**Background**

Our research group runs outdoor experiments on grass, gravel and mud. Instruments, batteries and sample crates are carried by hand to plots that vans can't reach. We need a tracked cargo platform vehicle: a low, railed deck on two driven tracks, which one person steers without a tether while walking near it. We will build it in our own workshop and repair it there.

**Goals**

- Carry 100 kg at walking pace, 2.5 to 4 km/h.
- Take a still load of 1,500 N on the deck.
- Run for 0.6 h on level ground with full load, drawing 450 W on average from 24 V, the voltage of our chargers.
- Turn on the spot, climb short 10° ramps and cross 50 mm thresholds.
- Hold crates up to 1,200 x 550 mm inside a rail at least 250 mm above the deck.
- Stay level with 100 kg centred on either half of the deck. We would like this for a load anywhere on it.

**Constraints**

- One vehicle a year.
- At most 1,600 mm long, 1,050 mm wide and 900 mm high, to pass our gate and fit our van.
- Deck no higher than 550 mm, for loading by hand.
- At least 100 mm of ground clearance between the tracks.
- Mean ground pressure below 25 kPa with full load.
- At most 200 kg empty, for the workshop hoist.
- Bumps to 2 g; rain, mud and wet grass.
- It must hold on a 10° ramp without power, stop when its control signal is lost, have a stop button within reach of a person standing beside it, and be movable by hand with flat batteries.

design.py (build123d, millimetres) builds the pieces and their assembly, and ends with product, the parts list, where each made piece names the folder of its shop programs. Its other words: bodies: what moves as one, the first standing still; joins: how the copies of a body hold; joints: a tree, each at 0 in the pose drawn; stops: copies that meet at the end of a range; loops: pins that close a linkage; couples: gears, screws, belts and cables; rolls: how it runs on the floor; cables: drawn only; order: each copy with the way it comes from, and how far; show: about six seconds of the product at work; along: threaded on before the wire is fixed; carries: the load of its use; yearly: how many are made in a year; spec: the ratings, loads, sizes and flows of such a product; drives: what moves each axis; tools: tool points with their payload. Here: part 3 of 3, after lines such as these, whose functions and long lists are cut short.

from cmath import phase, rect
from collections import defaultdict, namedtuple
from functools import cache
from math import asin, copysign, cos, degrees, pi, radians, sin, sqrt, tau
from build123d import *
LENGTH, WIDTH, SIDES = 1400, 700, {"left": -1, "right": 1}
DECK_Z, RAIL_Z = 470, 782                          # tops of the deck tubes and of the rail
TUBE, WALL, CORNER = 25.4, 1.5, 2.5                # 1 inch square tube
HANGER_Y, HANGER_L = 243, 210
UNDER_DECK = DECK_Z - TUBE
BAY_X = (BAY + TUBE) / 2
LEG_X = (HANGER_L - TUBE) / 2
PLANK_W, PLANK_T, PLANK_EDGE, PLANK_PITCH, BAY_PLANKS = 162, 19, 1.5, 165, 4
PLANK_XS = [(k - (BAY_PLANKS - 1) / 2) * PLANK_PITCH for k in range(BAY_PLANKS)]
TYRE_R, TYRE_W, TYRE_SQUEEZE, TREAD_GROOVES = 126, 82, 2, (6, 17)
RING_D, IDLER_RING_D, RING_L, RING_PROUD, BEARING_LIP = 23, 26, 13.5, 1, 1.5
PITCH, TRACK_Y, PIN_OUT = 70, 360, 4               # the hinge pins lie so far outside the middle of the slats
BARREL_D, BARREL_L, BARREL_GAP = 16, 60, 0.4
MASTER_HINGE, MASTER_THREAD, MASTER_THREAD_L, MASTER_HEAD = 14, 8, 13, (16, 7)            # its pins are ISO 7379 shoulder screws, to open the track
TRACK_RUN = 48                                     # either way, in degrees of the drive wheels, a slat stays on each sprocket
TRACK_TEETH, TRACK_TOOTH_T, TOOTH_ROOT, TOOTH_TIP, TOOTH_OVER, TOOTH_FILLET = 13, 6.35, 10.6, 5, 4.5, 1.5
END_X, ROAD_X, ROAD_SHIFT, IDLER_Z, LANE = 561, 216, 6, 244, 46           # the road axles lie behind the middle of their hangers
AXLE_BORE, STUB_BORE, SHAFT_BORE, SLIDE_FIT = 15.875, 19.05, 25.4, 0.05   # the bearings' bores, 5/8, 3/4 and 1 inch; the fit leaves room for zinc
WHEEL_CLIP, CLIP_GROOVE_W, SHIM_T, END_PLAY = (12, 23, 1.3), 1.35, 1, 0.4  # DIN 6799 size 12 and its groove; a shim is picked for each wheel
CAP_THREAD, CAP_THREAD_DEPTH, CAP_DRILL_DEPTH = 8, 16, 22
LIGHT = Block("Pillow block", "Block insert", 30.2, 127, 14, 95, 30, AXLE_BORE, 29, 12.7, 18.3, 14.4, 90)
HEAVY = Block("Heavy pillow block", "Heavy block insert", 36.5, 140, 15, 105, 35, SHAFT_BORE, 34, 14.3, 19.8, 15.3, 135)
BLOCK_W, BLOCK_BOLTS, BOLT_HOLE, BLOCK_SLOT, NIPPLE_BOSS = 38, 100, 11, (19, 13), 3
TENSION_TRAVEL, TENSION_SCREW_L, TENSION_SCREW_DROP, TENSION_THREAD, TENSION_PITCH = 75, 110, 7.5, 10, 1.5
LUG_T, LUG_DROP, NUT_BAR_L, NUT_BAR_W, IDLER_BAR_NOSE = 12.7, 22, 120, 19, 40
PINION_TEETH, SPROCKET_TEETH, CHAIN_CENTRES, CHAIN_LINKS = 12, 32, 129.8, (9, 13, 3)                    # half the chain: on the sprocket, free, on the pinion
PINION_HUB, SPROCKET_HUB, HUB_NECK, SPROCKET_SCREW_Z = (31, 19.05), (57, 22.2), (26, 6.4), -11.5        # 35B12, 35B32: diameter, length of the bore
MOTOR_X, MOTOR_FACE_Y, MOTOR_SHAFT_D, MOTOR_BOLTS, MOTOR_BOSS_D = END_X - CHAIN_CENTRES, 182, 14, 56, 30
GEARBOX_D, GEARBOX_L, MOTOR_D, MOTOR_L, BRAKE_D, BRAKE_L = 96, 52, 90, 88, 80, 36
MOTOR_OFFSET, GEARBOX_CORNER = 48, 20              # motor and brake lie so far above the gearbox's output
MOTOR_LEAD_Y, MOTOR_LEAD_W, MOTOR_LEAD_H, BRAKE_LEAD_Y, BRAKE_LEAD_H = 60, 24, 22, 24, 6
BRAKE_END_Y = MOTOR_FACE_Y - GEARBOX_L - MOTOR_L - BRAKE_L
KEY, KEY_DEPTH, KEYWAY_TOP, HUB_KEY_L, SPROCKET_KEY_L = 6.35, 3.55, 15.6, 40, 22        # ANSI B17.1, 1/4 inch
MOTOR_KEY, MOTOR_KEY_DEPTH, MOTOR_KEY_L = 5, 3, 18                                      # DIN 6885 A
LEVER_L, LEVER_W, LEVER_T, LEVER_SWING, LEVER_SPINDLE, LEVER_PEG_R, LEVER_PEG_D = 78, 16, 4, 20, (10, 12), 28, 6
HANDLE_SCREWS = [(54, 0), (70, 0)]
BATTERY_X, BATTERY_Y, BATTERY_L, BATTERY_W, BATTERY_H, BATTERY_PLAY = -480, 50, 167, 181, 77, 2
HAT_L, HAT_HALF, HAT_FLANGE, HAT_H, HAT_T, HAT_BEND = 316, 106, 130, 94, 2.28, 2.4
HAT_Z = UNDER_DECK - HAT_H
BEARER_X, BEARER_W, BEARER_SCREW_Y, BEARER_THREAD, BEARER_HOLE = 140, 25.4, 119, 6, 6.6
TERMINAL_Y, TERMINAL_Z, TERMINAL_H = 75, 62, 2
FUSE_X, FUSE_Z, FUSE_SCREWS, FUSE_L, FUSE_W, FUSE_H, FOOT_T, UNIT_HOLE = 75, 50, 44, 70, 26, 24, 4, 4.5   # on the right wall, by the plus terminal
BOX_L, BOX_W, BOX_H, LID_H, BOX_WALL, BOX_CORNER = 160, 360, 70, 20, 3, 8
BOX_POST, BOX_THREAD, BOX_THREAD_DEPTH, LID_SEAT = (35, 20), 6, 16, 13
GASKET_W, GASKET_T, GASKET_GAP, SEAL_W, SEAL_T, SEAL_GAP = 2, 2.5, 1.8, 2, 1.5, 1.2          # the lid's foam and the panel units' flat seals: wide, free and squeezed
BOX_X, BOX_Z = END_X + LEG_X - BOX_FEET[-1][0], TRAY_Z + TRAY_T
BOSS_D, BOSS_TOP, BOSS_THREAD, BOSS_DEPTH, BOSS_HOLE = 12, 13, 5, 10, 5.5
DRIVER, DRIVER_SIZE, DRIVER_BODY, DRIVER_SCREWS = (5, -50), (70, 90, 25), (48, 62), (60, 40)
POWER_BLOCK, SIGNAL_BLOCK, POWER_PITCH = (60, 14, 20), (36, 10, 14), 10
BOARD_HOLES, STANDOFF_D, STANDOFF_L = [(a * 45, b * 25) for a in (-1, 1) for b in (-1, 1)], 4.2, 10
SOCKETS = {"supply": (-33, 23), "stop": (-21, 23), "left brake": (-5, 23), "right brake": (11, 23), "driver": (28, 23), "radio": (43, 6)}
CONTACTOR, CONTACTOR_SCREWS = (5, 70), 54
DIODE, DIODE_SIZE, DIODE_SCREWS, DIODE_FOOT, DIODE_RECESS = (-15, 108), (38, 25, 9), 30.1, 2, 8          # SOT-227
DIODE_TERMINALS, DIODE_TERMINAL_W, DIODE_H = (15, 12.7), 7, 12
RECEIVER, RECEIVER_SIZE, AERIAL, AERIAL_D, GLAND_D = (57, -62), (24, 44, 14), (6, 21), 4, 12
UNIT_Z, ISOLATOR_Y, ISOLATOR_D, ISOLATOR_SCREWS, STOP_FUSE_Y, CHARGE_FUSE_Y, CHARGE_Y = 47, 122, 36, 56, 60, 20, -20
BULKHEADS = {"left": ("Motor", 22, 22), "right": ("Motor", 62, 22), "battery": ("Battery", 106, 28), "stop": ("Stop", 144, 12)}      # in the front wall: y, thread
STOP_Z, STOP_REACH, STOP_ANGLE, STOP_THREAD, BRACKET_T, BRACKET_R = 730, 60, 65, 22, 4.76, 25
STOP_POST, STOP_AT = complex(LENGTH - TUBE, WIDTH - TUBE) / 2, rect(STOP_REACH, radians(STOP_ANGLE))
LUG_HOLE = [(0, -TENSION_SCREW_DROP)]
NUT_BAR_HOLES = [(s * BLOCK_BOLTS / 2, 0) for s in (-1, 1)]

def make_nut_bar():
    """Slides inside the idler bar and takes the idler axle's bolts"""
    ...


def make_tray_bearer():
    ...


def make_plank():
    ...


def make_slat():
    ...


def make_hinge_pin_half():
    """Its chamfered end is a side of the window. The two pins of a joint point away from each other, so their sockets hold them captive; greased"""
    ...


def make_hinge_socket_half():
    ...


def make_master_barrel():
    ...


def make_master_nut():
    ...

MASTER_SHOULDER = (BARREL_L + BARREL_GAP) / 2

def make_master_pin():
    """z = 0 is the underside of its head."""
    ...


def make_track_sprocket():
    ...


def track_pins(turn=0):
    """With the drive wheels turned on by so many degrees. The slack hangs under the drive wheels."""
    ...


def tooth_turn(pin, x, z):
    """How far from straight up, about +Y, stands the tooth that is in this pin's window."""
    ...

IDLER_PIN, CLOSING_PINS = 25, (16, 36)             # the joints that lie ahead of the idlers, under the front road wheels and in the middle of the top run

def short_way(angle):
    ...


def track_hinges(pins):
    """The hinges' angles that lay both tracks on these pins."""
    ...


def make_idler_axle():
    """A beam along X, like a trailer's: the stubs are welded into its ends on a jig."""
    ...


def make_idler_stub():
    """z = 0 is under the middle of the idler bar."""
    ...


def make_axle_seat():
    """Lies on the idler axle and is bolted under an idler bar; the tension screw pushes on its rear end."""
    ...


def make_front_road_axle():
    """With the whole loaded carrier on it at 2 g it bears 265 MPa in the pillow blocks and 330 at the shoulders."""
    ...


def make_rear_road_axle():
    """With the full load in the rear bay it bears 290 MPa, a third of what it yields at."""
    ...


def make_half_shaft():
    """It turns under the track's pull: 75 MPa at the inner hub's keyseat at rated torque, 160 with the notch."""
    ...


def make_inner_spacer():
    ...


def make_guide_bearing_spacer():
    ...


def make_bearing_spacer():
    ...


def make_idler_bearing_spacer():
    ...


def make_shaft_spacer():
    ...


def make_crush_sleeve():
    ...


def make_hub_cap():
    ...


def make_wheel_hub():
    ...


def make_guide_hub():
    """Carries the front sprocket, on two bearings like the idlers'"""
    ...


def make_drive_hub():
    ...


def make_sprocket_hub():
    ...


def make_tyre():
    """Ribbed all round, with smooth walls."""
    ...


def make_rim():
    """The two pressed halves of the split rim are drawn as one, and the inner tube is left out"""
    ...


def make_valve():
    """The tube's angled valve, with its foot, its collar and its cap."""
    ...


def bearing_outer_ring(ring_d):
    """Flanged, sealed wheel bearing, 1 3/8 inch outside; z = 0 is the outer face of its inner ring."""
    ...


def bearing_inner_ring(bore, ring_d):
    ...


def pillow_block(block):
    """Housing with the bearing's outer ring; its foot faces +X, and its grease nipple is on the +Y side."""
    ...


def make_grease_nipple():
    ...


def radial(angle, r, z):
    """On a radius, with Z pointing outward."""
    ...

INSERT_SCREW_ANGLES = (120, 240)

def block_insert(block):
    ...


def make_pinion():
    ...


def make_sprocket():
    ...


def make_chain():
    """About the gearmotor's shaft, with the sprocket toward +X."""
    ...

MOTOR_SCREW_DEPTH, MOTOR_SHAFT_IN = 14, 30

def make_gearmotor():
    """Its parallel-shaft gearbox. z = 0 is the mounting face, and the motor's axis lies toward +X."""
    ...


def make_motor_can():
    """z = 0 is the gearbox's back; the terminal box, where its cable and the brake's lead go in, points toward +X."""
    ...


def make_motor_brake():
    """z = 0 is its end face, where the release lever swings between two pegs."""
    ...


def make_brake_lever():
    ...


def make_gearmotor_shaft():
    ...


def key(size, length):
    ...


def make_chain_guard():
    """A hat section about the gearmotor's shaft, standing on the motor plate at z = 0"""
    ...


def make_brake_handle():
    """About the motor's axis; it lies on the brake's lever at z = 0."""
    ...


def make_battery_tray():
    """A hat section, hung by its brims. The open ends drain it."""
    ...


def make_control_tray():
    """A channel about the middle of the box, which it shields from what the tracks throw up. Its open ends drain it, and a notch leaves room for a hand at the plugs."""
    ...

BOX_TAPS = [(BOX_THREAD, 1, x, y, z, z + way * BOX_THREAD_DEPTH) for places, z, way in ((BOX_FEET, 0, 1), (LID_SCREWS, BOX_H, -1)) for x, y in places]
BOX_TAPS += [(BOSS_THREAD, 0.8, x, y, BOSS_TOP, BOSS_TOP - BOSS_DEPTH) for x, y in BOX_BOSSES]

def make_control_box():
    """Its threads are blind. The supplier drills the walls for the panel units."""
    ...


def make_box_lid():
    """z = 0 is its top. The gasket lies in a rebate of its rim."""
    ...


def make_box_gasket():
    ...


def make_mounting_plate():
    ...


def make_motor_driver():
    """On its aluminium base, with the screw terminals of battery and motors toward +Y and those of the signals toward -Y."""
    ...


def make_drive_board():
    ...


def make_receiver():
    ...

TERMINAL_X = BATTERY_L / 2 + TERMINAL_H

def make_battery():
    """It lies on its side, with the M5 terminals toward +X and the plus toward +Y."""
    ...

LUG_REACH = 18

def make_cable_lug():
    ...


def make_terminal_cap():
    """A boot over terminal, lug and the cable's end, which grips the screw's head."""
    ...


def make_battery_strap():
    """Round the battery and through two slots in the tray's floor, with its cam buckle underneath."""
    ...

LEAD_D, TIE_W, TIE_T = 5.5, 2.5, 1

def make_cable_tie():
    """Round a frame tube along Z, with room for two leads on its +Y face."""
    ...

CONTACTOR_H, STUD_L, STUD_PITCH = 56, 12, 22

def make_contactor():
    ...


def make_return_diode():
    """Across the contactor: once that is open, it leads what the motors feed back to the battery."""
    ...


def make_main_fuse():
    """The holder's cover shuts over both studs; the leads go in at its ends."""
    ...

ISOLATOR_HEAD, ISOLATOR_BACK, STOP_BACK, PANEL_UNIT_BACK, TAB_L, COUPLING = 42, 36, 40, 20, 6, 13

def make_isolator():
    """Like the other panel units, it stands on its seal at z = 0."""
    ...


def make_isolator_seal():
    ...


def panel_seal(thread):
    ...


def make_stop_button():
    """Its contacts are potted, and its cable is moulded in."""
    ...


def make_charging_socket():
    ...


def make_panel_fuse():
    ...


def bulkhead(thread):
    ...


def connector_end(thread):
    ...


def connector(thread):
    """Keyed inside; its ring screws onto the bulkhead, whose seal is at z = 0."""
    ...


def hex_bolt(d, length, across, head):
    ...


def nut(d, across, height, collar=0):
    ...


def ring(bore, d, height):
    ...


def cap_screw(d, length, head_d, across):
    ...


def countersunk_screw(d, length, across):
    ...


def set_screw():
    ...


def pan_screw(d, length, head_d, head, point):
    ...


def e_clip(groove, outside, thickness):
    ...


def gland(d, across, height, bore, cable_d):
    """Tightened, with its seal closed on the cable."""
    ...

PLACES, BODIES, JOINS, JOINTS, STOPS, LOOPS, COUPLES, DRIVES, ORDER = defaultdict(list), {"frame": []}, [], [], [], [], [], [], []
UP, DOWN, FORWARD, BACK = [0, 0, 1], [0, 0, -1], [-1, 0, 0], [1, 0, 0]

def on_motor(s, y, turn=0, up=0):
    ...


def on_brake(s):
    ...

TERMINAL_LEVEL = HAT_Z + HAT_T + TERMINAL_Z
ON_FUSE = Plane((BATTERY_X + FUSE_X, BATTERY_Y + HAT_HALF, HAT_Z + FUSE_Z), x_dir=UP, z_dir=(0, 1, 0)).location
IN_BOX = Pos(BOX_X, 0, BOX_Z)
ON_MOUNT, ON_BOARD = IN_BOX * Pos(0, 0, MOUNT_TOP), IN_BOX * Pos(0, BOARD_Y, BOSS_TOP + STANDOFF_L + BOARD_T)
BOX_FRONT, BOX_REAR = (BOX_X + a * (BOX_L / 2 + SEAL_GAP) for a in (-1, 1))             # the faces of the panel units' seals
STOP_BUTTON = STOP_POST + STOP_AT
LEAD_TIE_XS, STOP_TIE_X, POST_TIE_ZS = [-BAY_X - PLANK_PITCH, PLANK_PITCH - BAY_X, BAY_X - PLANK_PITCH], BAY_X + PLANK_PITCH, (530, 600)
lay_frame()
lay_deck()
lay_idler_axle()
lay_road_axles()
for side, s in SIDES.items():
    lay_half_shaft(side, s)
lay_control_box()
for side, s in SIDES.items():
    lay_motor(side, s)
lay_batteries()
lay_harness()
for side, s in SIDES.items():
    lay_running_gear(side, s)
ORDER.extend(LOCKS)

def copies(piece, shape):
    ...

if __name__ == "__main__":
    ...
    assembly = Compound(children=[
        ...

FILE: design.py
        *copies("Tray bearer", make_tray_bearer()),  # Tray bearer
        *copies("Plank", make_plank()),  # Plank
        *copies("Plank screw", pan_screw(4.2, 38, 8, 3.5, 3.4)),  # Plank screw
        *copies("Slat", make_slat()),  # Slat
        *copies("Hinge pin half", make_hinge_pin_half()),  # Hinge pin half
        *copies("Hinge socket half", make_hinge_socket_half()),  # Hinge socket half
        *copies("Master barrel", make_master_barrel()),  # Master barrel
        *copies("Master nut", make_master_nut()),  # Master nut
        *copies("Master pin", make_master_pin()),  # Master pin
        *copies("Idler axle", make_idler_axle()),  # Idler axle
        *copies("Idler stub", make_idler_stub()),  # Idler stub
        *copies("Axle seat", make_axle_seat()),  # Axle seat
        *copies("Front road axle", make_front_road_axle()),  # Front road axle
        *copies("Rear road axle", make_rear_road_axle()),  # Rear road axle
        *copies("Half shaft", make_half_shaft()),  # Half shaft
        *copies("Pillow block", pillow_block(LIGHT)),  # Pillow block
        *copies("Block insert", block_insert(LIGHT)),  # Block insert
        *copies("Heavy pillow block", pillow_block(HEAVY)),  # Heavy pillow block
        *copies("Heavy block insert", block_insert(HEAVY)),  # Heavy block insert
        *copies("Grease nipple", make_grease_nipple()),  # Grease nipple
        *copies("Set screw", set_screw()),  # Set screw
        *copies("Block bolt", hex_bolt(10, 60, 16, 6.4)),  # Block bolt
        *copies("Block washer", ring(10.5, 20, 2)),  # Block washer
        *copies("Block nut", nut(10, 16, 8.4, 3)),  # Block nut
        *copies("Crush sleeve", make_crush_sleeve()),  # Crush sleeve
        *copies("Nut bar", make_nut_bar()),  # Nut bar
        *copies("Idler bolt", hex_bolt(10, 35, 16, 6.4)),  # Idler bolt
        *copies("Tension screw", hex_bolt(TENSION_THREAD, TENSION_SCREW_L, 16, 6.4)),  # Tension screw
        *copies("Jam nut", nut(TENSION_THREAD, 16, 5)),  # Jam nut
        *copies("Tyre", make_tyre()),  # Tyre
        *copies("Rim", make_rim()),  # Rim
        *copies("Valve", make_valve()),  # Valve
        *copies("Rim bolt", hex_bolt(8, 20, 13, 5.3)),  # Rim bolt
        *copies("Rim nut", nut(8, 13, 6.8, 2.4)),  # Rim nut
        *copies("Wheel hub", make_wheel_hub()),  # Wheel hub
        *copies("Drive hub", make_drive_hub()),  # Drive hub
        *copies("Sprocket hub", make_sprocket_hub()),  # Sprocket hub
        *copies("Guide hub", make_guide_hub()),  # Guide hub
        *copies("Track sprocket", make_track_sprocket()),  # Track sprocket
        *copies("Bearing outer ring", bearing_outer_ring(RING_D)),  # Bearing outer ring
        *copies("Bearing inner ring", bearing_inner_ring(AXLE_BORE, RING_D)),  # Bearing inner ring
        *copies("Bearing spacer", make_bearing_spacer()),  # Bearing spacer
        *copies("Idler bearing outer ring", bearing_outer_ring(IDLER_RING_D)),  # Idler bearing outer ring
        *copies("Idler bearing inner ring", bearing_inner_ring(STUB_BORE, IDLER_RING_D)),  # Idler bearing inner ring
        *copies("Idler bearing spacer", make_idler_bearing_spacer()),  # Idler bearing spacer
        *copies("Inner spacer", make_inner_spacer()),  # Inner spacer
        *copies("Guide bearing spacer", make_guide_bearing_spacer()),  # Guide bearing spacer
        *copies("Shaft spacer", make_shaft_spacer()),  # Shaft spacer
        *copies("Hub cap", make_hub_cap()),  # Hub cap
        *copies("Cap screw", countersunk_screw(CAP_THREAD, 20, 5)),  # Cap screw
        *copies("Wheel shim", ring(16, 22, SHIM_T)),  # Wheel shim
        *copies("Wheel clip", e_clip(*WHEEL_CLIP)),  # Wheel clip
        *copies("Gearmotor", make_gearmotor()),  # Gearmotor
        *copies("Gearmotor shaft", make_gearmotor_shaft()),  # Gearmotor shaft
        *copies("Motor can", make_motor_can()),  # Motor can
        *copies("Motor brake", make_motor_brake()),  # Motor brake
        *copies("Brake lever", make_brake_lever()),  # Brake lever
        *copies("Brake handle", make_brake_handle()),  # Brake handle
        *copies("Handle screw", cap_screw(4, 8, 7, 3)),  # Handle screw
        *copies("Motor screw", cap_screw(6, 20, 10, 5)),  # Motor screw
        *copies("Motor washer", ring(6.4, 12, 1.6)),  # Motor washer
        *copies("Pinion", make_pinion()),  # Pinion
        *copies("Sprocket", make_sprocket()),  # Sprocket
        *copies("Chain", make_chain()),  # Chain
        *copies("Motor key", key(MOTOR_KEY, MOTOR_KEY_L)),  # Motor key
        *copies("Sprocket key", key(KEY, SPROCKET_KEY_L)),  # Sprocket key
        *copies("Hub key", key(KEY, HUB_KEY_L)),  # Hub key

        *copies("Chain guard", make_chain_guard()),  # Chain guard
        *copies("Guard washer", ring(5.3, 10, 1)),  # Guard washer
        *copies("Guard screw", cap_screw(5, 8, 8.5, 4)),  # Guard screw
        *copies("Battery tray", make_battery_tray()),  # Battery tray
        *copies("Bearer screw", cap_screw(6, 10, 10, 5)),  # Bearer screw
        *copies("Control tray", make_control_tray()),  # Control tray
        *copies("Tray screw", cap_screw(BOX_THREAD, 16, 10, 5)),  # Tray screw
        *copies("Battery", make_battery()),  # Battery
        *copies("Battery strap", make_battery_strap()),  # Battery strap
        *copies("Cable lug", make_cable_lug()),  # Cable lug
        *copies("Terminal screw", cap_screw(5, 8, 8.5, 4)),  # Terminal screw
        *copies("Terminal cap", make_terminal_cap()),  # Terminal cap
        *copies("Cable tie", make_cable_tie()),  # Cable tie
        *copies("Contactor", make_contactor()),  # Contactor
        *copies("Return diode", make_return_diode()),  # Return diode
        *copies("Main fuse", make_main_fuse()),  # Main fuse
        *copies("Isolator", make_isolator()),  # Isolator
        *copies("Stop button", make_stop_button()),  # Stop button
        *copies("Charging socket", make_charging_socket()),  # Charging socket
        *copies("Panel fuse", make_panel_fuse()),  # Panel fuse
        *copies("Battery bulkhead", bulkhead(28)),  # Battery bulkhead
        *copies("Battery connector", connector(28)),  # Battery connector
        *copies("Motor bulkhead", bulkhead(22)),  # Motor bulkhead
        *copies("Motor connector", connector(22)),  # Motor connector
        *copies("Stop bulkhead", bulkhead(12)),  # Stop bulkhead
        *copies("Stop connector", connector(12)),  # Stop connector
        *copies("Unit screw", cap_screw(4, 14, 7, 3)),  # Unit screw
        *copies("Unit nut", nut(4, 7, 3.2, 1.8)),  # Unit nut
        *copies("Panel nut M28", nut(28, 32, 6)),  # Panel nut M28
        *copies("Panel nut M22", nut(22, 27, 5)),  # Panel nut M22
        *copies("Panel nut M16", nut(16, 19, 4)),  # Panel nut M16
        *copies("Panel nut M12", nut(12, 14, 3)),  # Panel nut M12
        *copies("Panel seal M28", panel_seal(28)),  # Panel seal M28
        *copies("Panel seal M22", panel_seal(22)),  # Panel seal M22
        *copies("Panel seal M16", panel_seal(16)),  # Panel seal M16
        *copies("Panel seal M12", panel_seal(12)),  # Panel seal M12
        *copies("Isolator seal", make_isolator_seal()),  # Isolator seal
        *copies("Lock nut M12", nut(12, 15, 4)),  # Lock nut M12
        *copies("Control box", make_control_box()),  # Control box
        *copies("Box lid", make_box_lid()),  # Box lid
        *copies("Box gasket", make_box_gasket()),  # Box gasket
        *copies("Mounting plate", make_mounting_plate()),  # Mounting plate
        *copies("Mounting screw", cap_screw(BOSS_THREAD, 12, 8.5, 4)),  # Mounting screw
        *copies("Motor driver", make_motor_driver()),  # Motor driver
        *copies("Lid screw", cap_screw(BOX_THREAD, 25, 10, 5)),  # Lid screw
        *copies("Gland M12", gland(GLAND_D, 15, 22, 6.6, AERIAL_D)),  # Gland M12
        *copies("Drive board", make_drive_board()),  # Drive board
        *copies("Standoff", ring(3, STANDOFF_D, STANDOFF_L)),  # Standoff
        *copies("Board screw", pan_screw(3, 6, 5.6, 2.4, 0.4)),  # Board screw
        *copies("Receiver", make_receiver()),  # Receiver
    ])


# ---------------------------------------------------------------- product

def driven(turn):
    """All joints with the drive wheels turned on by so many degrees."""
    run, pins = turn / 360 * TRACK_TEETH * PITCH, track_pins(turn)
    idlers = short_way(tooth_turn(pins[IDLER_PIN], -END_X, IDLER_Z) - tooth_turn(track_pins()[IDLER_PIN], -END_X, IDLER_Z))
    move = {"roll": round(run, 3), "tension": 0, **track_hinges(pins)}
    for side in SIDES:
        move |= {f"{side} {joint}": turn for joint in ("drive", "track")} | {f"{side} {joint} idler": idlers for joint in ("inner", "outer")}
        move |= {f"{side} {joint} road wheel": round(degrees(run / TYRE_R), 3) for joint in ("front", "rear")}
    return move


def thread(d, pitch, start, end, male=False):
    return {"male": male, "d": d, "pitch": pitch, "from": list(start), "to": list(end)}


def radial_thread(angle, bore, outside, z):
    return thread(6, 1, radial(angle, outside / 2, z).position, radial(angle, bore / 2, z).position)


def made(name, material, finish, **more):
    return {name: {"folder": name.lower().replace(" ", "_"), "material": material, "finish": finish, **more}}


def bought(name, what, finish=None, material=None, grams=None, **more):
    return {name: {"bought": what, **{word: v for word, v in (("finish", finish), ("material", material), ("grams", grams)) if v}, **more}}


def cable(d, colour, *points):
    """points: a place and the way that the cable runs there."""
    return {"d": d, "finish": f"{colour} rubber", "through": [["frame", [round(v, 2) for v in at], list(way)] for at, way in points]}


def lay_cables():
    """, but for the aerial."""
    left, right = [0, -1, 0], [0, 1, 0]

    def at(place, x=0, y=0, z=0):
        return tuple((place * Pos(x, y, z)).position)

    def lug(a, s, leaving=1):
        return (BATTERY_X + a * (BATTERY_L + TERMINAL_H + 3), BATTERY_Y + s * (TERMINAL_Y + LUG_REACH), TERMINAL_LEVEL), (0, s * leaving, 0)

    def past_wall(a, s, way):
        return (BATTERY_X + a * (HAT_L / 2 - 10), BATTERY_Y + s * (HAT_HALF + 12), TERMINAL_LEVEL), way

    def along_stringer(x, up=0):
        return (x, HANGER_Y - (TUBE + LEAD_D) / 2, DECK_Z - TUBE / 2 + up * LEAD_D / 2), BACK

    def plug_end(name, dy=0, way=BACK):
        _, y, d = BULKHEADS[name]
        return (BOX_FRONT - connector_end(d), y + dy, unit_z), way

    def tab(name, side=0, way=BACK, up=0):
        _, y, d = BULKHEADS[name]
        return (BOX_FRONT + PANEL_UNIT_BACK + TAB_L * abs(side), y + side * d / 4, unit_z + up), way

    def rear_tab(y, way):
        return (BOX_REAR - PANEL_UNIT_BACK - TAB_L, y, unit_z), way

    def stud(side, way):
        return (BOX_REAR - ISOLATOR_BACK - STUD_L, ISOLATOR_Y + side * STUD_PITCH / 2, unit_z), way

    def on_contactor(dx, dy, up, way):
        return at(ON_MOUNT, CONTACTOR[0] + dx, CONTACTOR[1] + dy, CONTACTOR_H + up), way

    def on_diode(side):
        """The anode is at -1, and the cathode at 1."""
        return at(ON_MOUNT, DIODE[0] + side * DIODE_TERMINALS[0] / 2, DIODE[1] - DIODE_TERMINALS[1] / 2, DIODE_H), UP

    def in_box(x, y, z, way):
        return at(IN_BOX, x, y, z), way

    def terminal(place, way=left):
        """The driver's power terminals, by their place from the middle of the row."""
        return at(ON_MOUNT, DRIVER[0] + place * POWER_PITCH, DRIVER[1] + DRIVER_SIZE[1] / 2, POWER_BLOCK[2] / 2), way

    def from_board(socket, rise=14):
        return [(at(ON_BOARD, *SOCKETS[socket]), UP), (at(ON_BOARD, *SOCKETS[socket], rise), UP)]

    def to_box(s):
        """A battery lead, from the second tie on: under the divider, and down to its connector."""
        return [along_stringer(LEAD_TIE_XS[1], -s), ((0, HANGER_Y - TUBE + s * LEAD_D / 2, UNDER_DECK - LEAD_D), BACK), along_stringer(LEAD_TIE_XS[2], -s), plug_end("battery", s * 3)]

    unit_z, half, post_y, fuse_z = BOX_Z + UNIT_Z, STUD_PITCH / 2, WIDTH / 2 + LEAD_D / 2, HAT_Z + FUSE_Z
    cables = [
        cable(LEAD_D, "black", lug(-1, -1), past_wall(-1, -1, BACK), past_wall(1, -1, BACK), lug(1, -1, -1)),
        cable(LEAD_D, "red", lug(1, 1), past_wall(1, 1, FORWARD), (at(ON_FUSE, 0, FUSE_L / 2, FUSE_H / 2), FORWARD)),
        cable(LEAD_D, "red", (at(ON_FUSE, 0, -FUSE_L / 2, FUSE_H / 2), FORWARD), ((BATTERY_X + FUSE_X - FUSE_L / 2, HANGER_Y - TUBE, fuse_z + 15), BACK),
              ((-ROAD_X - LEG_X, HANGER_Y - TUBE, UNDER_DECK - 12), BACK), *to_box(1)),
        cable(LEAD_D, "black", lug(-1, 1), ((BATTERY_X - BEARER_X + 25, HANGER_Y - 1.5 * TUBE, UNDER_DECK - 12), (1, 0.6, 0.2)), along_stringer(LEAD_TIE_XS[0], 1), *to_box(-1)),
        cable(5, "grey", plug_end("stop", 0, FORWARD), ((BOX_FRONT - 70, HANGER_Y - 60, UNDER_DECK - 30), (0, 0.7, 1)), along_stringer(BOX_FRONT - 20), along_stringer(STOP_TIE_X),
              ((STOP_POST.real - 50, HANGER_Y - 22, UNDER_DECK - 2), (1, 0, -0.2)), ((STOP_POST.real, HANGER_Y + 15, UNDER_DECK - 9), right), ((STOP_POST.real, WIDTH / 2 - 14, UNDER_DECK - 9), right),
              ((STOP_POST.real, WIDTH / 2 + 8, UNDER_DECK + 13), UP), *[((STOP_POST.real, post_y, z), UP) for z in POST_TIE_ZS], ((STOP_BUTTON.real, STOP_BUTTON.imag, STOP_Z - STOP_BACK), UP)),
        # in the box: power
        cable(LEAD_D, "red", tab("battery", 1), stud(1, BACK)),
        cable(LEAD_D, "red", stud(-1, FORWARD), on_contactor(0, half + 3, 8, left)),
        cable(LEAD_D, "red", on_contactor(0, -half - 3, 8, left), terminal(0.5)),
        cable(3, "red", on_diode(-1), in_box(-20, 70, 66, (0, -0.8, 1)), on_contactor(-3, -half, 8, BACK)),
        cable(3, "red", on_diode(1), in_box(-13, 94, 66, (0, -0.6, 1)), on_contactor(-3, half, 8, BACK)),
        cable(LEAD_D, "black", tab("battery", -1), in_box(-28, 70, 58, left), terminal(-0.5)),
        cable(6, "black", tab("left"), terminal(-2)),
        cable(6, "black", tab("right"), in_box(-10, 38, 36, (1, -0.4, -0.2)), terminal(2)),
        # the board's supply, brakes, stop contact and signals
        cable(3, "grey", terminal(0, right), in_box(5, 8, 46, UP), in_box(-10, -30, 60, left), *[(p, DOWN) for p, _ in from_board("supply")[::-1]]),
        cable(3, "grey", *from_board("left brake"), in_box(-25, -40, 66, right), tab("left", 0, FORWARD, 6)),
        cable(3, "grey", *from_board("right brake"), in_box(-15, -40, 72, right), in_box(-35, 40, 66, (-0.3, 1, -0.2)), tab("right", 0, FORWARD, 6)),
        cable(3, "grey", *from_board("stop", 24), in_box(-35, -50, 76, right), in_box(-38, 115, 72, right), tab("stop", 0, FORWARD, 3)),
        cable(3, "grey", *from_board("driver"), (at(ON_MOUNT, DRIVER[0], DRIVER[1] + (SIGNAL_BLOCK[1] - DRIVER_SIZE[1]) / 2, SIGNAL_BLOCK[2] + 9), DOWN),
              (at(ON_MOUNT, DRIVER[0], DRIVER[1] + (SIGNAL_BLOCK[1] - DRIVER_SIZE[1]) / 2, SIGNAL_BLOCK[2]), DOWN)),
        cable(3, "grey", *from_board("radio"), in_box(50, -92, 55, right), (at(ON_MOUNT, *RECEIVER, RECEIVER_SIZE[2]), DOWN)),
        # the stop circuit and charging
        cable(3, "red", stud(-1, FORWARD), in_box(24, 99, 40, (0.2, -1, 0)), in_box(38, 80, 42, (0.2, -1, 0.1)), rear_tab(STOP_FUSE_Y + 3, BACK)),
        cable(2, "red", rear_tab(STOP_FUSE_Y - 3, FORWARD), in_box(45, 80, 74, right), in_box(0, 147, 68, FORWARD), tab("stop", 1, FORWARD)),
        cable(2, "red", tab("stop", -1), in_box(16, 105, 80, left), on_contactor(half, 0, STUD_L / 2, (0, -1, -0.5))),
        cable(2, "black", on_contactor(-half, 0, STUD_L / 2, FORWARD), in_box(-32, 88, 64, (-1, 1, -1)), tab("battery", -1, FORWARD)),
        cable(3, "red", stud(1, FORWARD), in_box(20, 122, 66, left), in_box(40, 85, 66, (0.3, -1, 0)), in_box(40, 42, 54, (0, -1, -0.4)), rear_tab(CHARGE_FUSE_Y + 3, BACK)),
        cable(2.5, "red", rear_tab(CHARGE_FUSE_Y - 3, FORWARD), in_box(40, 0, UNIT_Z, left), rear_tab(CHARGE_Y + 4, BACK)),
        cable(2.5, "black", rear_tab(CHARGE_Y - 4, FORWARD), in_box(-20, 20, 60, (-0.4, 1, 0)), in_box(-36, 78, 50, right), tab("battery", -1, FORWARD)),
        # the aerial's lead loops out of the box and is taped to the rear leg
        cable(AERIAL_D, "#35a874", (at(ON_MOUNT, RECEIVER[0], RECEIVER[1] - RECEIVER_SIZE[1] / 2, 9), left), in_box(56, -120, 50, (-0.2, -1, 0.2)), in_box(20, -152, 44, (-1, -0.6, -0.8)),
              in_box(AERIAL[0], 10 - BOX_W / 2, AERIAL[1], left), in_box(AERIAL[0], -22 - BOX_W / 2, AERIAL[1], left), in_box(3, -217, 36, (-0.1, -0.1, 1)), in_box(11, -225, 62, (1, -0.6, 0.1)),
              in_box(28, -234, 48, (1, -0.2, -1.1)), ((END_X + HANGER_L / 2 - TUBE, -237, BOX_Z + 34), (1, 0, -0.7)))]
    for side, s in SIDES.items():
        can, lead_r, (_, plug_y, _) = on_motor(s, MOTOR_LEAD_Y, -90, MOTOR_OFFSET), (MOTOR_D + MOTOR_LEAD_H) / 2 + 3, BULKHEADS[side]
        x, y, z = at(can, lead_r)
        cables += [cable(9, "black", ((x, y, z + MOTOR_LEAD_W / 2), UP), ((x + 18, (y + plug_y) / 2, unit_z - 18), (0.6, (plug_y - y) / 80, 0.6)), plug_end(side)),
                   cable(4, "grey", (at(on_brake(s), BRAKE_D / 2 + BRAKE_LEAD_H, 0, BRAKE_LEAD_Y - BRAKE_END_Y), FORWARD), (at(can, lead_r + 3, 0, -MOTOR_LEAD_W / 2), (0, s, 0)))]
    return cables


STEEL, BLUE, GREEN, ALUMINIUM = "mild steel S235", "#1f3c96 paint", "#2c463e paint", "aluminium 5052-H32"
AXLE_STEEL, WEAR_STEEL = "alloy steel 42CrMo4", "wear steel 450 HB"       # both are bought quenched and tempered
WHEEL = "pneumatic hand-truck wheel 10 inch, 252 x 82, with split 4 inch rim and tube"
BARREL_HINGE = "weld-on barrel hinge 16 x 60 with tempered 10 mm pin"
GEARMOTOR = "brushed DC motor 24 V 350 W with parallel-shaft gearbox 20:1, output 18 N m at 150 rpm, with spring-applied brake, latching hand release with interlock contact, and suppression capacitors"
PIECES = [
    *[made(name, STEEL, BLUE) for name in ("Side rail", "End rail", "Post", "Divider", "Stringer", "Long leg", "Middle leg", "Short leg", "Hanger bar", "Road bar", "Idler bar", "Inner bar",
                                           "Front tie", "Rear tie", "Motor plate", "Stop bracket", "Tray bearer")],
    made("Motor stay", STEEL, "#a4a6a8 paint"),
    made("Tension lug", STEEL, BLUE, threads=[thread(TENSION_THREAD, TENSION_PITCH, (*LUG_HOLE[0], LUG_T), (*LUG_HOLE[0], 0))]),
    made("Plank", "pine", "#cbc4b4 paint"),
    made("Slat", STEEL, "steel", inside="#4a2c24 paint"),
    *[made(name, material, "#8d8c86 paint") for name, material in (("Idler axle", STEEL), ("Axle seat", STEEL), ("Idler stub", AXLE_STEEL))],
    *[made(name, AXLE_STEEL, "zinc steel") for name in ("Front road axle", "Rear road axle")],
    made("Half shaft", "steel C45", "zinc steel"),
    made("Nut bar", STEEL, "zinc steel", threads=[thread(TENSION_THREAD, TENSION_PITCH, (x, y, LUG_T), (x, y, 0)) for x, y in NUT_BAR_HOLES]),
    *[made(name, STEEL, "zinc steel") for name in ("Bearing spacer", "Idler bearing spacer", "Guide bearing spacer", "Inner spacer", "Shaft spacer", "Crush sleeve",
                                                   "Hub cap", "Brake handle")],
    *[made(name, STEEL, "black paint") for name in ("Drive hub", "Sprocket hub", "Guide hub")],
    made("Track sprocket", WEAR_STEEL, "black paint"),
    made("Chain guard", ALUMINIUM, BLUE),
    *[made(name, ALUMINIUM, "aluminium") for name in ("Battery tray", "Control tray", "Mounting plate")],
    made("Drive board", "FR4", "green plastic"),
    bought("Hinge pin half", BARREL_HINGE, "steel", STEEL),
    bought("Hinge socket half", BARREL_HINGE, "steel", STEEL),
    bought("Master barrel", "weld-on bush 16 x 30 for a 10 mm pin", "steel", STEEL),
    bought("Master nut", "weld-on threaded bush 16 x 30, M8", "steel", STEEL, threads=[thread(MASTER_THREAD, 1.25, (-BARREL_GAP / 2, 0, 0), (-MASTER_THREAD_L - 4, 0, 0))]),
    bought("Master pin", "shoulder screw ISO 7379 10 x 30, M8, with thread lock", "blackened steel", AXLE_STEEL,
           threads=[thread(MASTER_THREAD, 1.25, (0, 0, -MASTER_SHOULDER), (0, 0, -MASTER_SHOULDER - MASTER_THREAD_L), True)]),
    bought("Tyre", WHEEL, "black rubber", "rubber NR", 750),
    bought("Rim", WHEEL, "black paint", "steel DC01", 400),
    bought("Valve", WHEEL, "brass", "brass C360", 8),
    bought("Wheel hub", "offset wheel hub for 1 3/8 inch bearings, four bolts on 70", "black paint", STEEL),
    *[bought(f"{bearing} {ring} ring", f"flanged sealed ball bearing {bore} x 1 3/8 inch", finish, "bearing steel 100Cr6", grams)
      for bearing, bore in (("Bearing", "5/8"), ("Idler bearing", "3/4")) for ring, finish, grams in (("outer", "zinc steel", 40), ("inner", "steel", 20))],
    bought("Wheel shim", "shim ring DIN 988 16 x 22 x 1", "steel", "steel DC01"),
    *[piece for block, size, housing_grams, insert_grams in ((LIGHT, "UCP202-10", 550, 90), (HEAVY, "UCP205-16", 700, 110))
      for piece in (bought(block.housing, f"pillow block ball bearing {size}", GREEN, "cast iron", housing_grams,
                           threads=[radial_thread(block.nipple, 2 * (block.radius + NIPPLE_BOSS - 7), 2 * (block.radius + NIPPLE_BOSS), 0)]),
                    bought(block.insert, f"pillow block ball bearing {size}", "steel", "bearing steel 100Cr6", insert_grams,
                           threads=[radial_thread(a, block.bore, block.ring, block.screw_z) for a in INSERT_SCREW_ANGLES]))],
    bought("Grease nipple", "grease nipple M6", "brass", "brass C360", 3, threads=[thread(6, 1, (0, 0, 0), (0, 0, -5), True)]),
    bought("Gearmotor", GEARMOTOR, "#6b6450 paint", "aluminium A380", 1400,
           threads=[thread(6, 1, (a * MOTOR_BOLTS / 2, b * MOTOR_BOLTS / 2, 0), (a * MOTOR_BOLTS / 2, b * MOTOR_BOLTS / 2, -MOTOR_SCREW_DEPTH)) for a in (-1, 1) for b in (-1, 1)]),
    bought("Gearmotor shaft", GEARMOTOR, "steel", "steel C45", 70),
    bought("Motor can", GEARMOTOR, "black paint", STEEL, 2100),
    bought("Motor brake", GEARMOTOR, "black paint", STEEL, 600),
    bought("Brake lever", GEARMOTOR, "zinc steel", STEEL, threads=[thread(4, 0.7, (x, y, 0), (x, y, -LEVER_T)) for x, y in HANDLE_SCREWS]),
    bought("Pinion", "sprocket 35B12, bore 14 with keyway", "blackened steel", "steel C45", threads=[radial_thread(180, MOTOR_SHAFT_D, PINION_HUB[0], SPROCKET_SCREW_Z)]),
    bought("Sprocket", "sprocket 35B32, bore 1 inch with keyway", "blackened steel", "steel C45", threads=[radial_thread(180, SHAFT_BORE, SPROCKET_HUB[0], SPROCKET_SCREW_Z)]),
    bought("Chain", f"roller chain ANSI 35, {2 * sum(CHAIN_LINKS)} links with connecting link", "steel", "steel C45", 160),
    bought("Motor key", f"parallel key DIN 6885 A {MOTOR_KEY} x {MOTOR_KEY} x {MOTOR_KEY_L}", "steel", "steel C45"),
    *[bought(name, f"round-ended parallel key 1/4 inch square x {length}", "steel", "steel C45") for name, length in (("Sprocket key", SPROCKET_KEY_L), ("Hub key", HUB_KEY_L))],
    bought("Battery", "sealed lead-acid battery 12 V 20 Ah", "black plastic", "ABS", 5900,
           threads=[thread(5, 0.8, (TERMINAL_X, s * TERMINAL_Y, TERMINAL_Z), (TERMINAL_X - 10, s * TERMINAL_Y, TERMINAL_Z)) for s in (-1, 1)]),
    bought("Battery strap", "webbing strap 25 mm with cam buckle", "black fabric", "fabric", 40),
    bought("Cable lug", "ring terminal M5 for 6 mm2", "tin", "copper"),
    bought("Terminal cap", "insulating boot for an M5 battery terminal and its lug", "black rubber", "rubber EPDM"),
    bought("Cable tie", "cable tie 2.5 x 160, UV-stable", "#1f3c96 plastic", "PA6", flexible=True),
    bought("Control box", "die-cast aluminium enclosure 360 x 160 x 90 IP66, powder-coated", "black paint", "aluminium A380",
           threads=[thread(d, pitch, (x, y, start), (x, y, end)) for d, pitch, x, y, start, end in BOX_TAPS]),
    bought("Box lid", "lid of the die-cast aluminium enclosure 360 x 160 x 90", "black paint", "aluminium A380"),
    bought("Box gasket", "closed-cell EPDM foam gasket of the enclosure 360 x 160 x 90", "black rubber", "foam"),
    *[bought(f"Panel seal M{d}", f"flat sealing washer M{d} x {SEAL_T}", "black rubber", "rubber EPDM") for d in (28, 22, 16, 12)],
    bought("Isolator seal", "flat panel gasket of the battery isolator switch", "black rubber", "rubber EPDM"),
    bought("Motor driver", "two-channel regenerative driver for brushed DC motors, 24 V, 2 x 32 A, 64 A peak, with serial input and current limit", "black paint", "aluminium A380", 125),
    bought("Contactor", "sealed contactor 100 A, coil 24 V 2 W with suppressor diode", "black plastic", "PBT-GF30", 190),
    bought("Return diode", "rectifier diode SOT-227, 200 V 60 A, with insulated base and screw terminals", "black plastic", "PBT-GF30", 30),
    bought("Main fuse", "MIDI fuse 50 A 58 V in a splash-proof holder with cover", "black plastic", "PBT-GF30", 70),
    bought("Isolator", "battery isolator switch 100 A 48 V IP67", "red plastic", "PA6-GF30", 110),
    bought("Stop button", "emergency stop button 22 mm IP67 with moulded cable, latching, two normally closed contacts, 5 A", "red plastic", "PC", 45,
           threads=[thread(STOP_THREAD, 1, (0, 0, 0), (0, 0, -12), True)]),
    bought("Charging socket", "sealed panel socket GX16, 2 shrouded female poles, 7 A", "nickel", "brass C360", 15, threads=[thread(16, 1, (0, 0, 0), (0, 0, -10), True)]),
    bought("Panel fuse", "sealed panel fuse holder with fuse 5 x 20, 5 A", "black plastic", "PBT-GF30", 8, threads=[thread(12, 1, (0, 0, 0), (0, 0, -10), True)]),
    *[piece for kind, d, poles in (("Battery", 28, "2 poles 70 A"), ("Motor", 22, "2 poles 40 A and 2 poles 5 A"), ("Stop", 12, "4 poles 4 A"))
      for piece in (bought(f"{kind} bulkhead", f"keyed panel socket M{d} IP67, {poles}", "black plastic", "PA6-GF30",
                           threads=[thread(d, 1, (0, 0, 0), (0, 0, -10), True), thread(d, 1, (0, 0, COUPLING), (0, 0, 3), True)]),
                    bought(f"{kind} connector", f"keyed cable plug M{d} IP67, {poles}", "black plastic", "PA6-GF30", threads=[thread(d, 1, (0, 0, 5), (0, 0, COUPLING))]))],
    bought("Lock nut M12", "gland lock nut M12 x 1.5", "nickel", "brass C360", threads=[thread(12, 1.5, (0, 0, 0), (0, 0, 4))]),
    *[bought(f"Panel nut M{d}", f"panel nut M{d} x 1", "nickel", "brass C360", threads=[thread(d, 1, (0, 0, 0), (0, 0, height))]) for d, height in ((28, 6), (22, 5), (16, 4), (12, 3))],
    bought("Receiver", "radio control receiver 2.4 GHz 5 V with fail-safe and aerial lead", "black plastic", "ABS", 12),
    *[bought(name, what, "black plastic" if what.startswith("GLAND") else "zinc steel") for name, what in {
        "Plank screw": "TAPPING 4.2x38", "Set screw": "ISO4026 M6x6", "Block bolt": "ISO4017 M10x60", "Block washer": "ISO7089 M10", "Block nut": "ISO7040 M10",
        "Idler bolt": "ISO4017 M10x35", "Tension screw": "ISO4017 M10x110", "Jam nut": "ISO4035 M10", "Rim bolt": "ISO4017 M8x20", "Rim nut": "ISO7040 M8", "Cap screw": "ISO10642 M8x20",
        "Wheel clip": "DIN6799 12", "Motor screw": "ISO4762 M6x20", "Motor washer": "ISO7089 M6",
        "Guard washer": "ISO7089 M5", "Guard screw": "ISO4762 M5x8", "Handle screw": "ISO4762 M4x8", "Tray screw": "ISO4762 M6x16", "Bearer screw": "ISO4762 M6x10",
        "Terminal screw": "ISO4762 M5x8", "Unit screw": "ISO4762 M4x14", "Unit nut": "ISO10511 M4", "Mounting screw": "ISO4762 M5x12", "Lid screw": "ISO4762 M6x25",
        "Gland M12": "GLAND M12", "Standoff": "STANDOFF M3x10", "Board screw": "ISO7045 M3x6"}.items()],
]
SHOW_STEP = 6
SHOW_TURNS = [*range(0, -TRACK_RUN, -SHOW_STEP), *range(-TRACK_RUN, TRACK_RUN, SHOW_STEP), *range(TRACK_RUN, -1, -SHOW_STEP)][1:]
# Empty, the centre of gravity is 27 behind the middle and 290 high. The full load in the middle of the rear bay leaves it 77 inside the road axle;
# the last plank takes 88 kg, and the first 104, before the carrier rocks onto its end wheels. On slopes the load goes between the road axles
PAYLOAD_KG = 100

product = {
    "name": "Tracked cargo carrier",
    "yearly": 1,
    "pieces": {name: words for piece in PIECES for name, words in piece.items()},
    "bodies": BODIES,
    "joins": JOINS,
    "joints": JOINTS,
    "stops": STOPS,
    "loops": LOOPS,
    "couples": COUPLES,
    "drives": DRIVES,
    "rolls": {"along": BACK, "wheels": []},        # the tyres roll on the tracks, whose slats stand still on the floor
    "tools": [{"on": "Plank-4", "at": [-BAY_X + PLANK_XS[-1], 0, DECK_Z + PLANK_T], "payload_kg": PAYLOAD_KG}],
    "carries": [{"on": [f"Plank-{k + 1}" for k in range(2 * BAY_PLANKS)], "newtons": 1500}],
    # Rails
    #   24 V, 38 A rated, 70 A for seconds: two 12 V 20 Ah batteries in series > main fuse 50 A > battery connector > isolator > contactor > motor driver; 6 mm2
    #   back to the battery with the contactor open, 36 A until the brakes close: the contactor's driver side > return diode > its battery side; 2.5 mm2
    #   24 V, 0.1 A, stop circuit: isolator > 2.5 mm2 > panel fuse 5 A > the stop button's first contact > contactor coil > battery minus; 0.75 mm2
    #   24 V, 1.1 A: the driver's battery terminals > J1 of the drive board > F1 > J2 > the button's second contact > J2 > the brakes and the converter U1; 0.5 mm2.
    #     So the button drops contactor, brakes and controller, whatever the motors feed back. Both contacts go through the stop connector
    #   24 V, 4 A, charging: socket > panel fuse 5 A > 2.5 mm2 > the isolator's battery side, and socket > battery minus; 1.5 mm2
    #   5 V, 0.1 A, from U1: the controller A1 and the receiver. The controller starts with the sticks at rest only, and stops without signal or under 21 V
    # Loads
    #   each motor, 19 A rated, 35 A peak: one channel of the driver, with its limit set to 35 A; 2 x 2.5 mm2
    #   left brake, 0.5 A: Q1 > J3, 2 x 0.5 mm2; right brake: Q2 > J4. Motor and brake share a connector and a cable of four cores
    #   each hand release's contact: in series with its brake's coil, read through R14 and R16. The controller sets off only with both circuits closed
    #   driver: serial commands and enable on J5, 3 x 0.14 mm2; it stops both motors when either is lost
    #   receiver: 5 V, throttle and steering on J6, 4 x 0.14 mm2
    "cables": lay_cables(),
    "order": ORDER,
    "show": [{"move": driven(turn), "seconds": 0.2, "steady": True} for turn in SHOW_TURNS],
    "spec": {"grams": 147000, "volts": 24, "watts": 450, "run_hours": 0.6, "use": "vehicle, outdoor"},
}
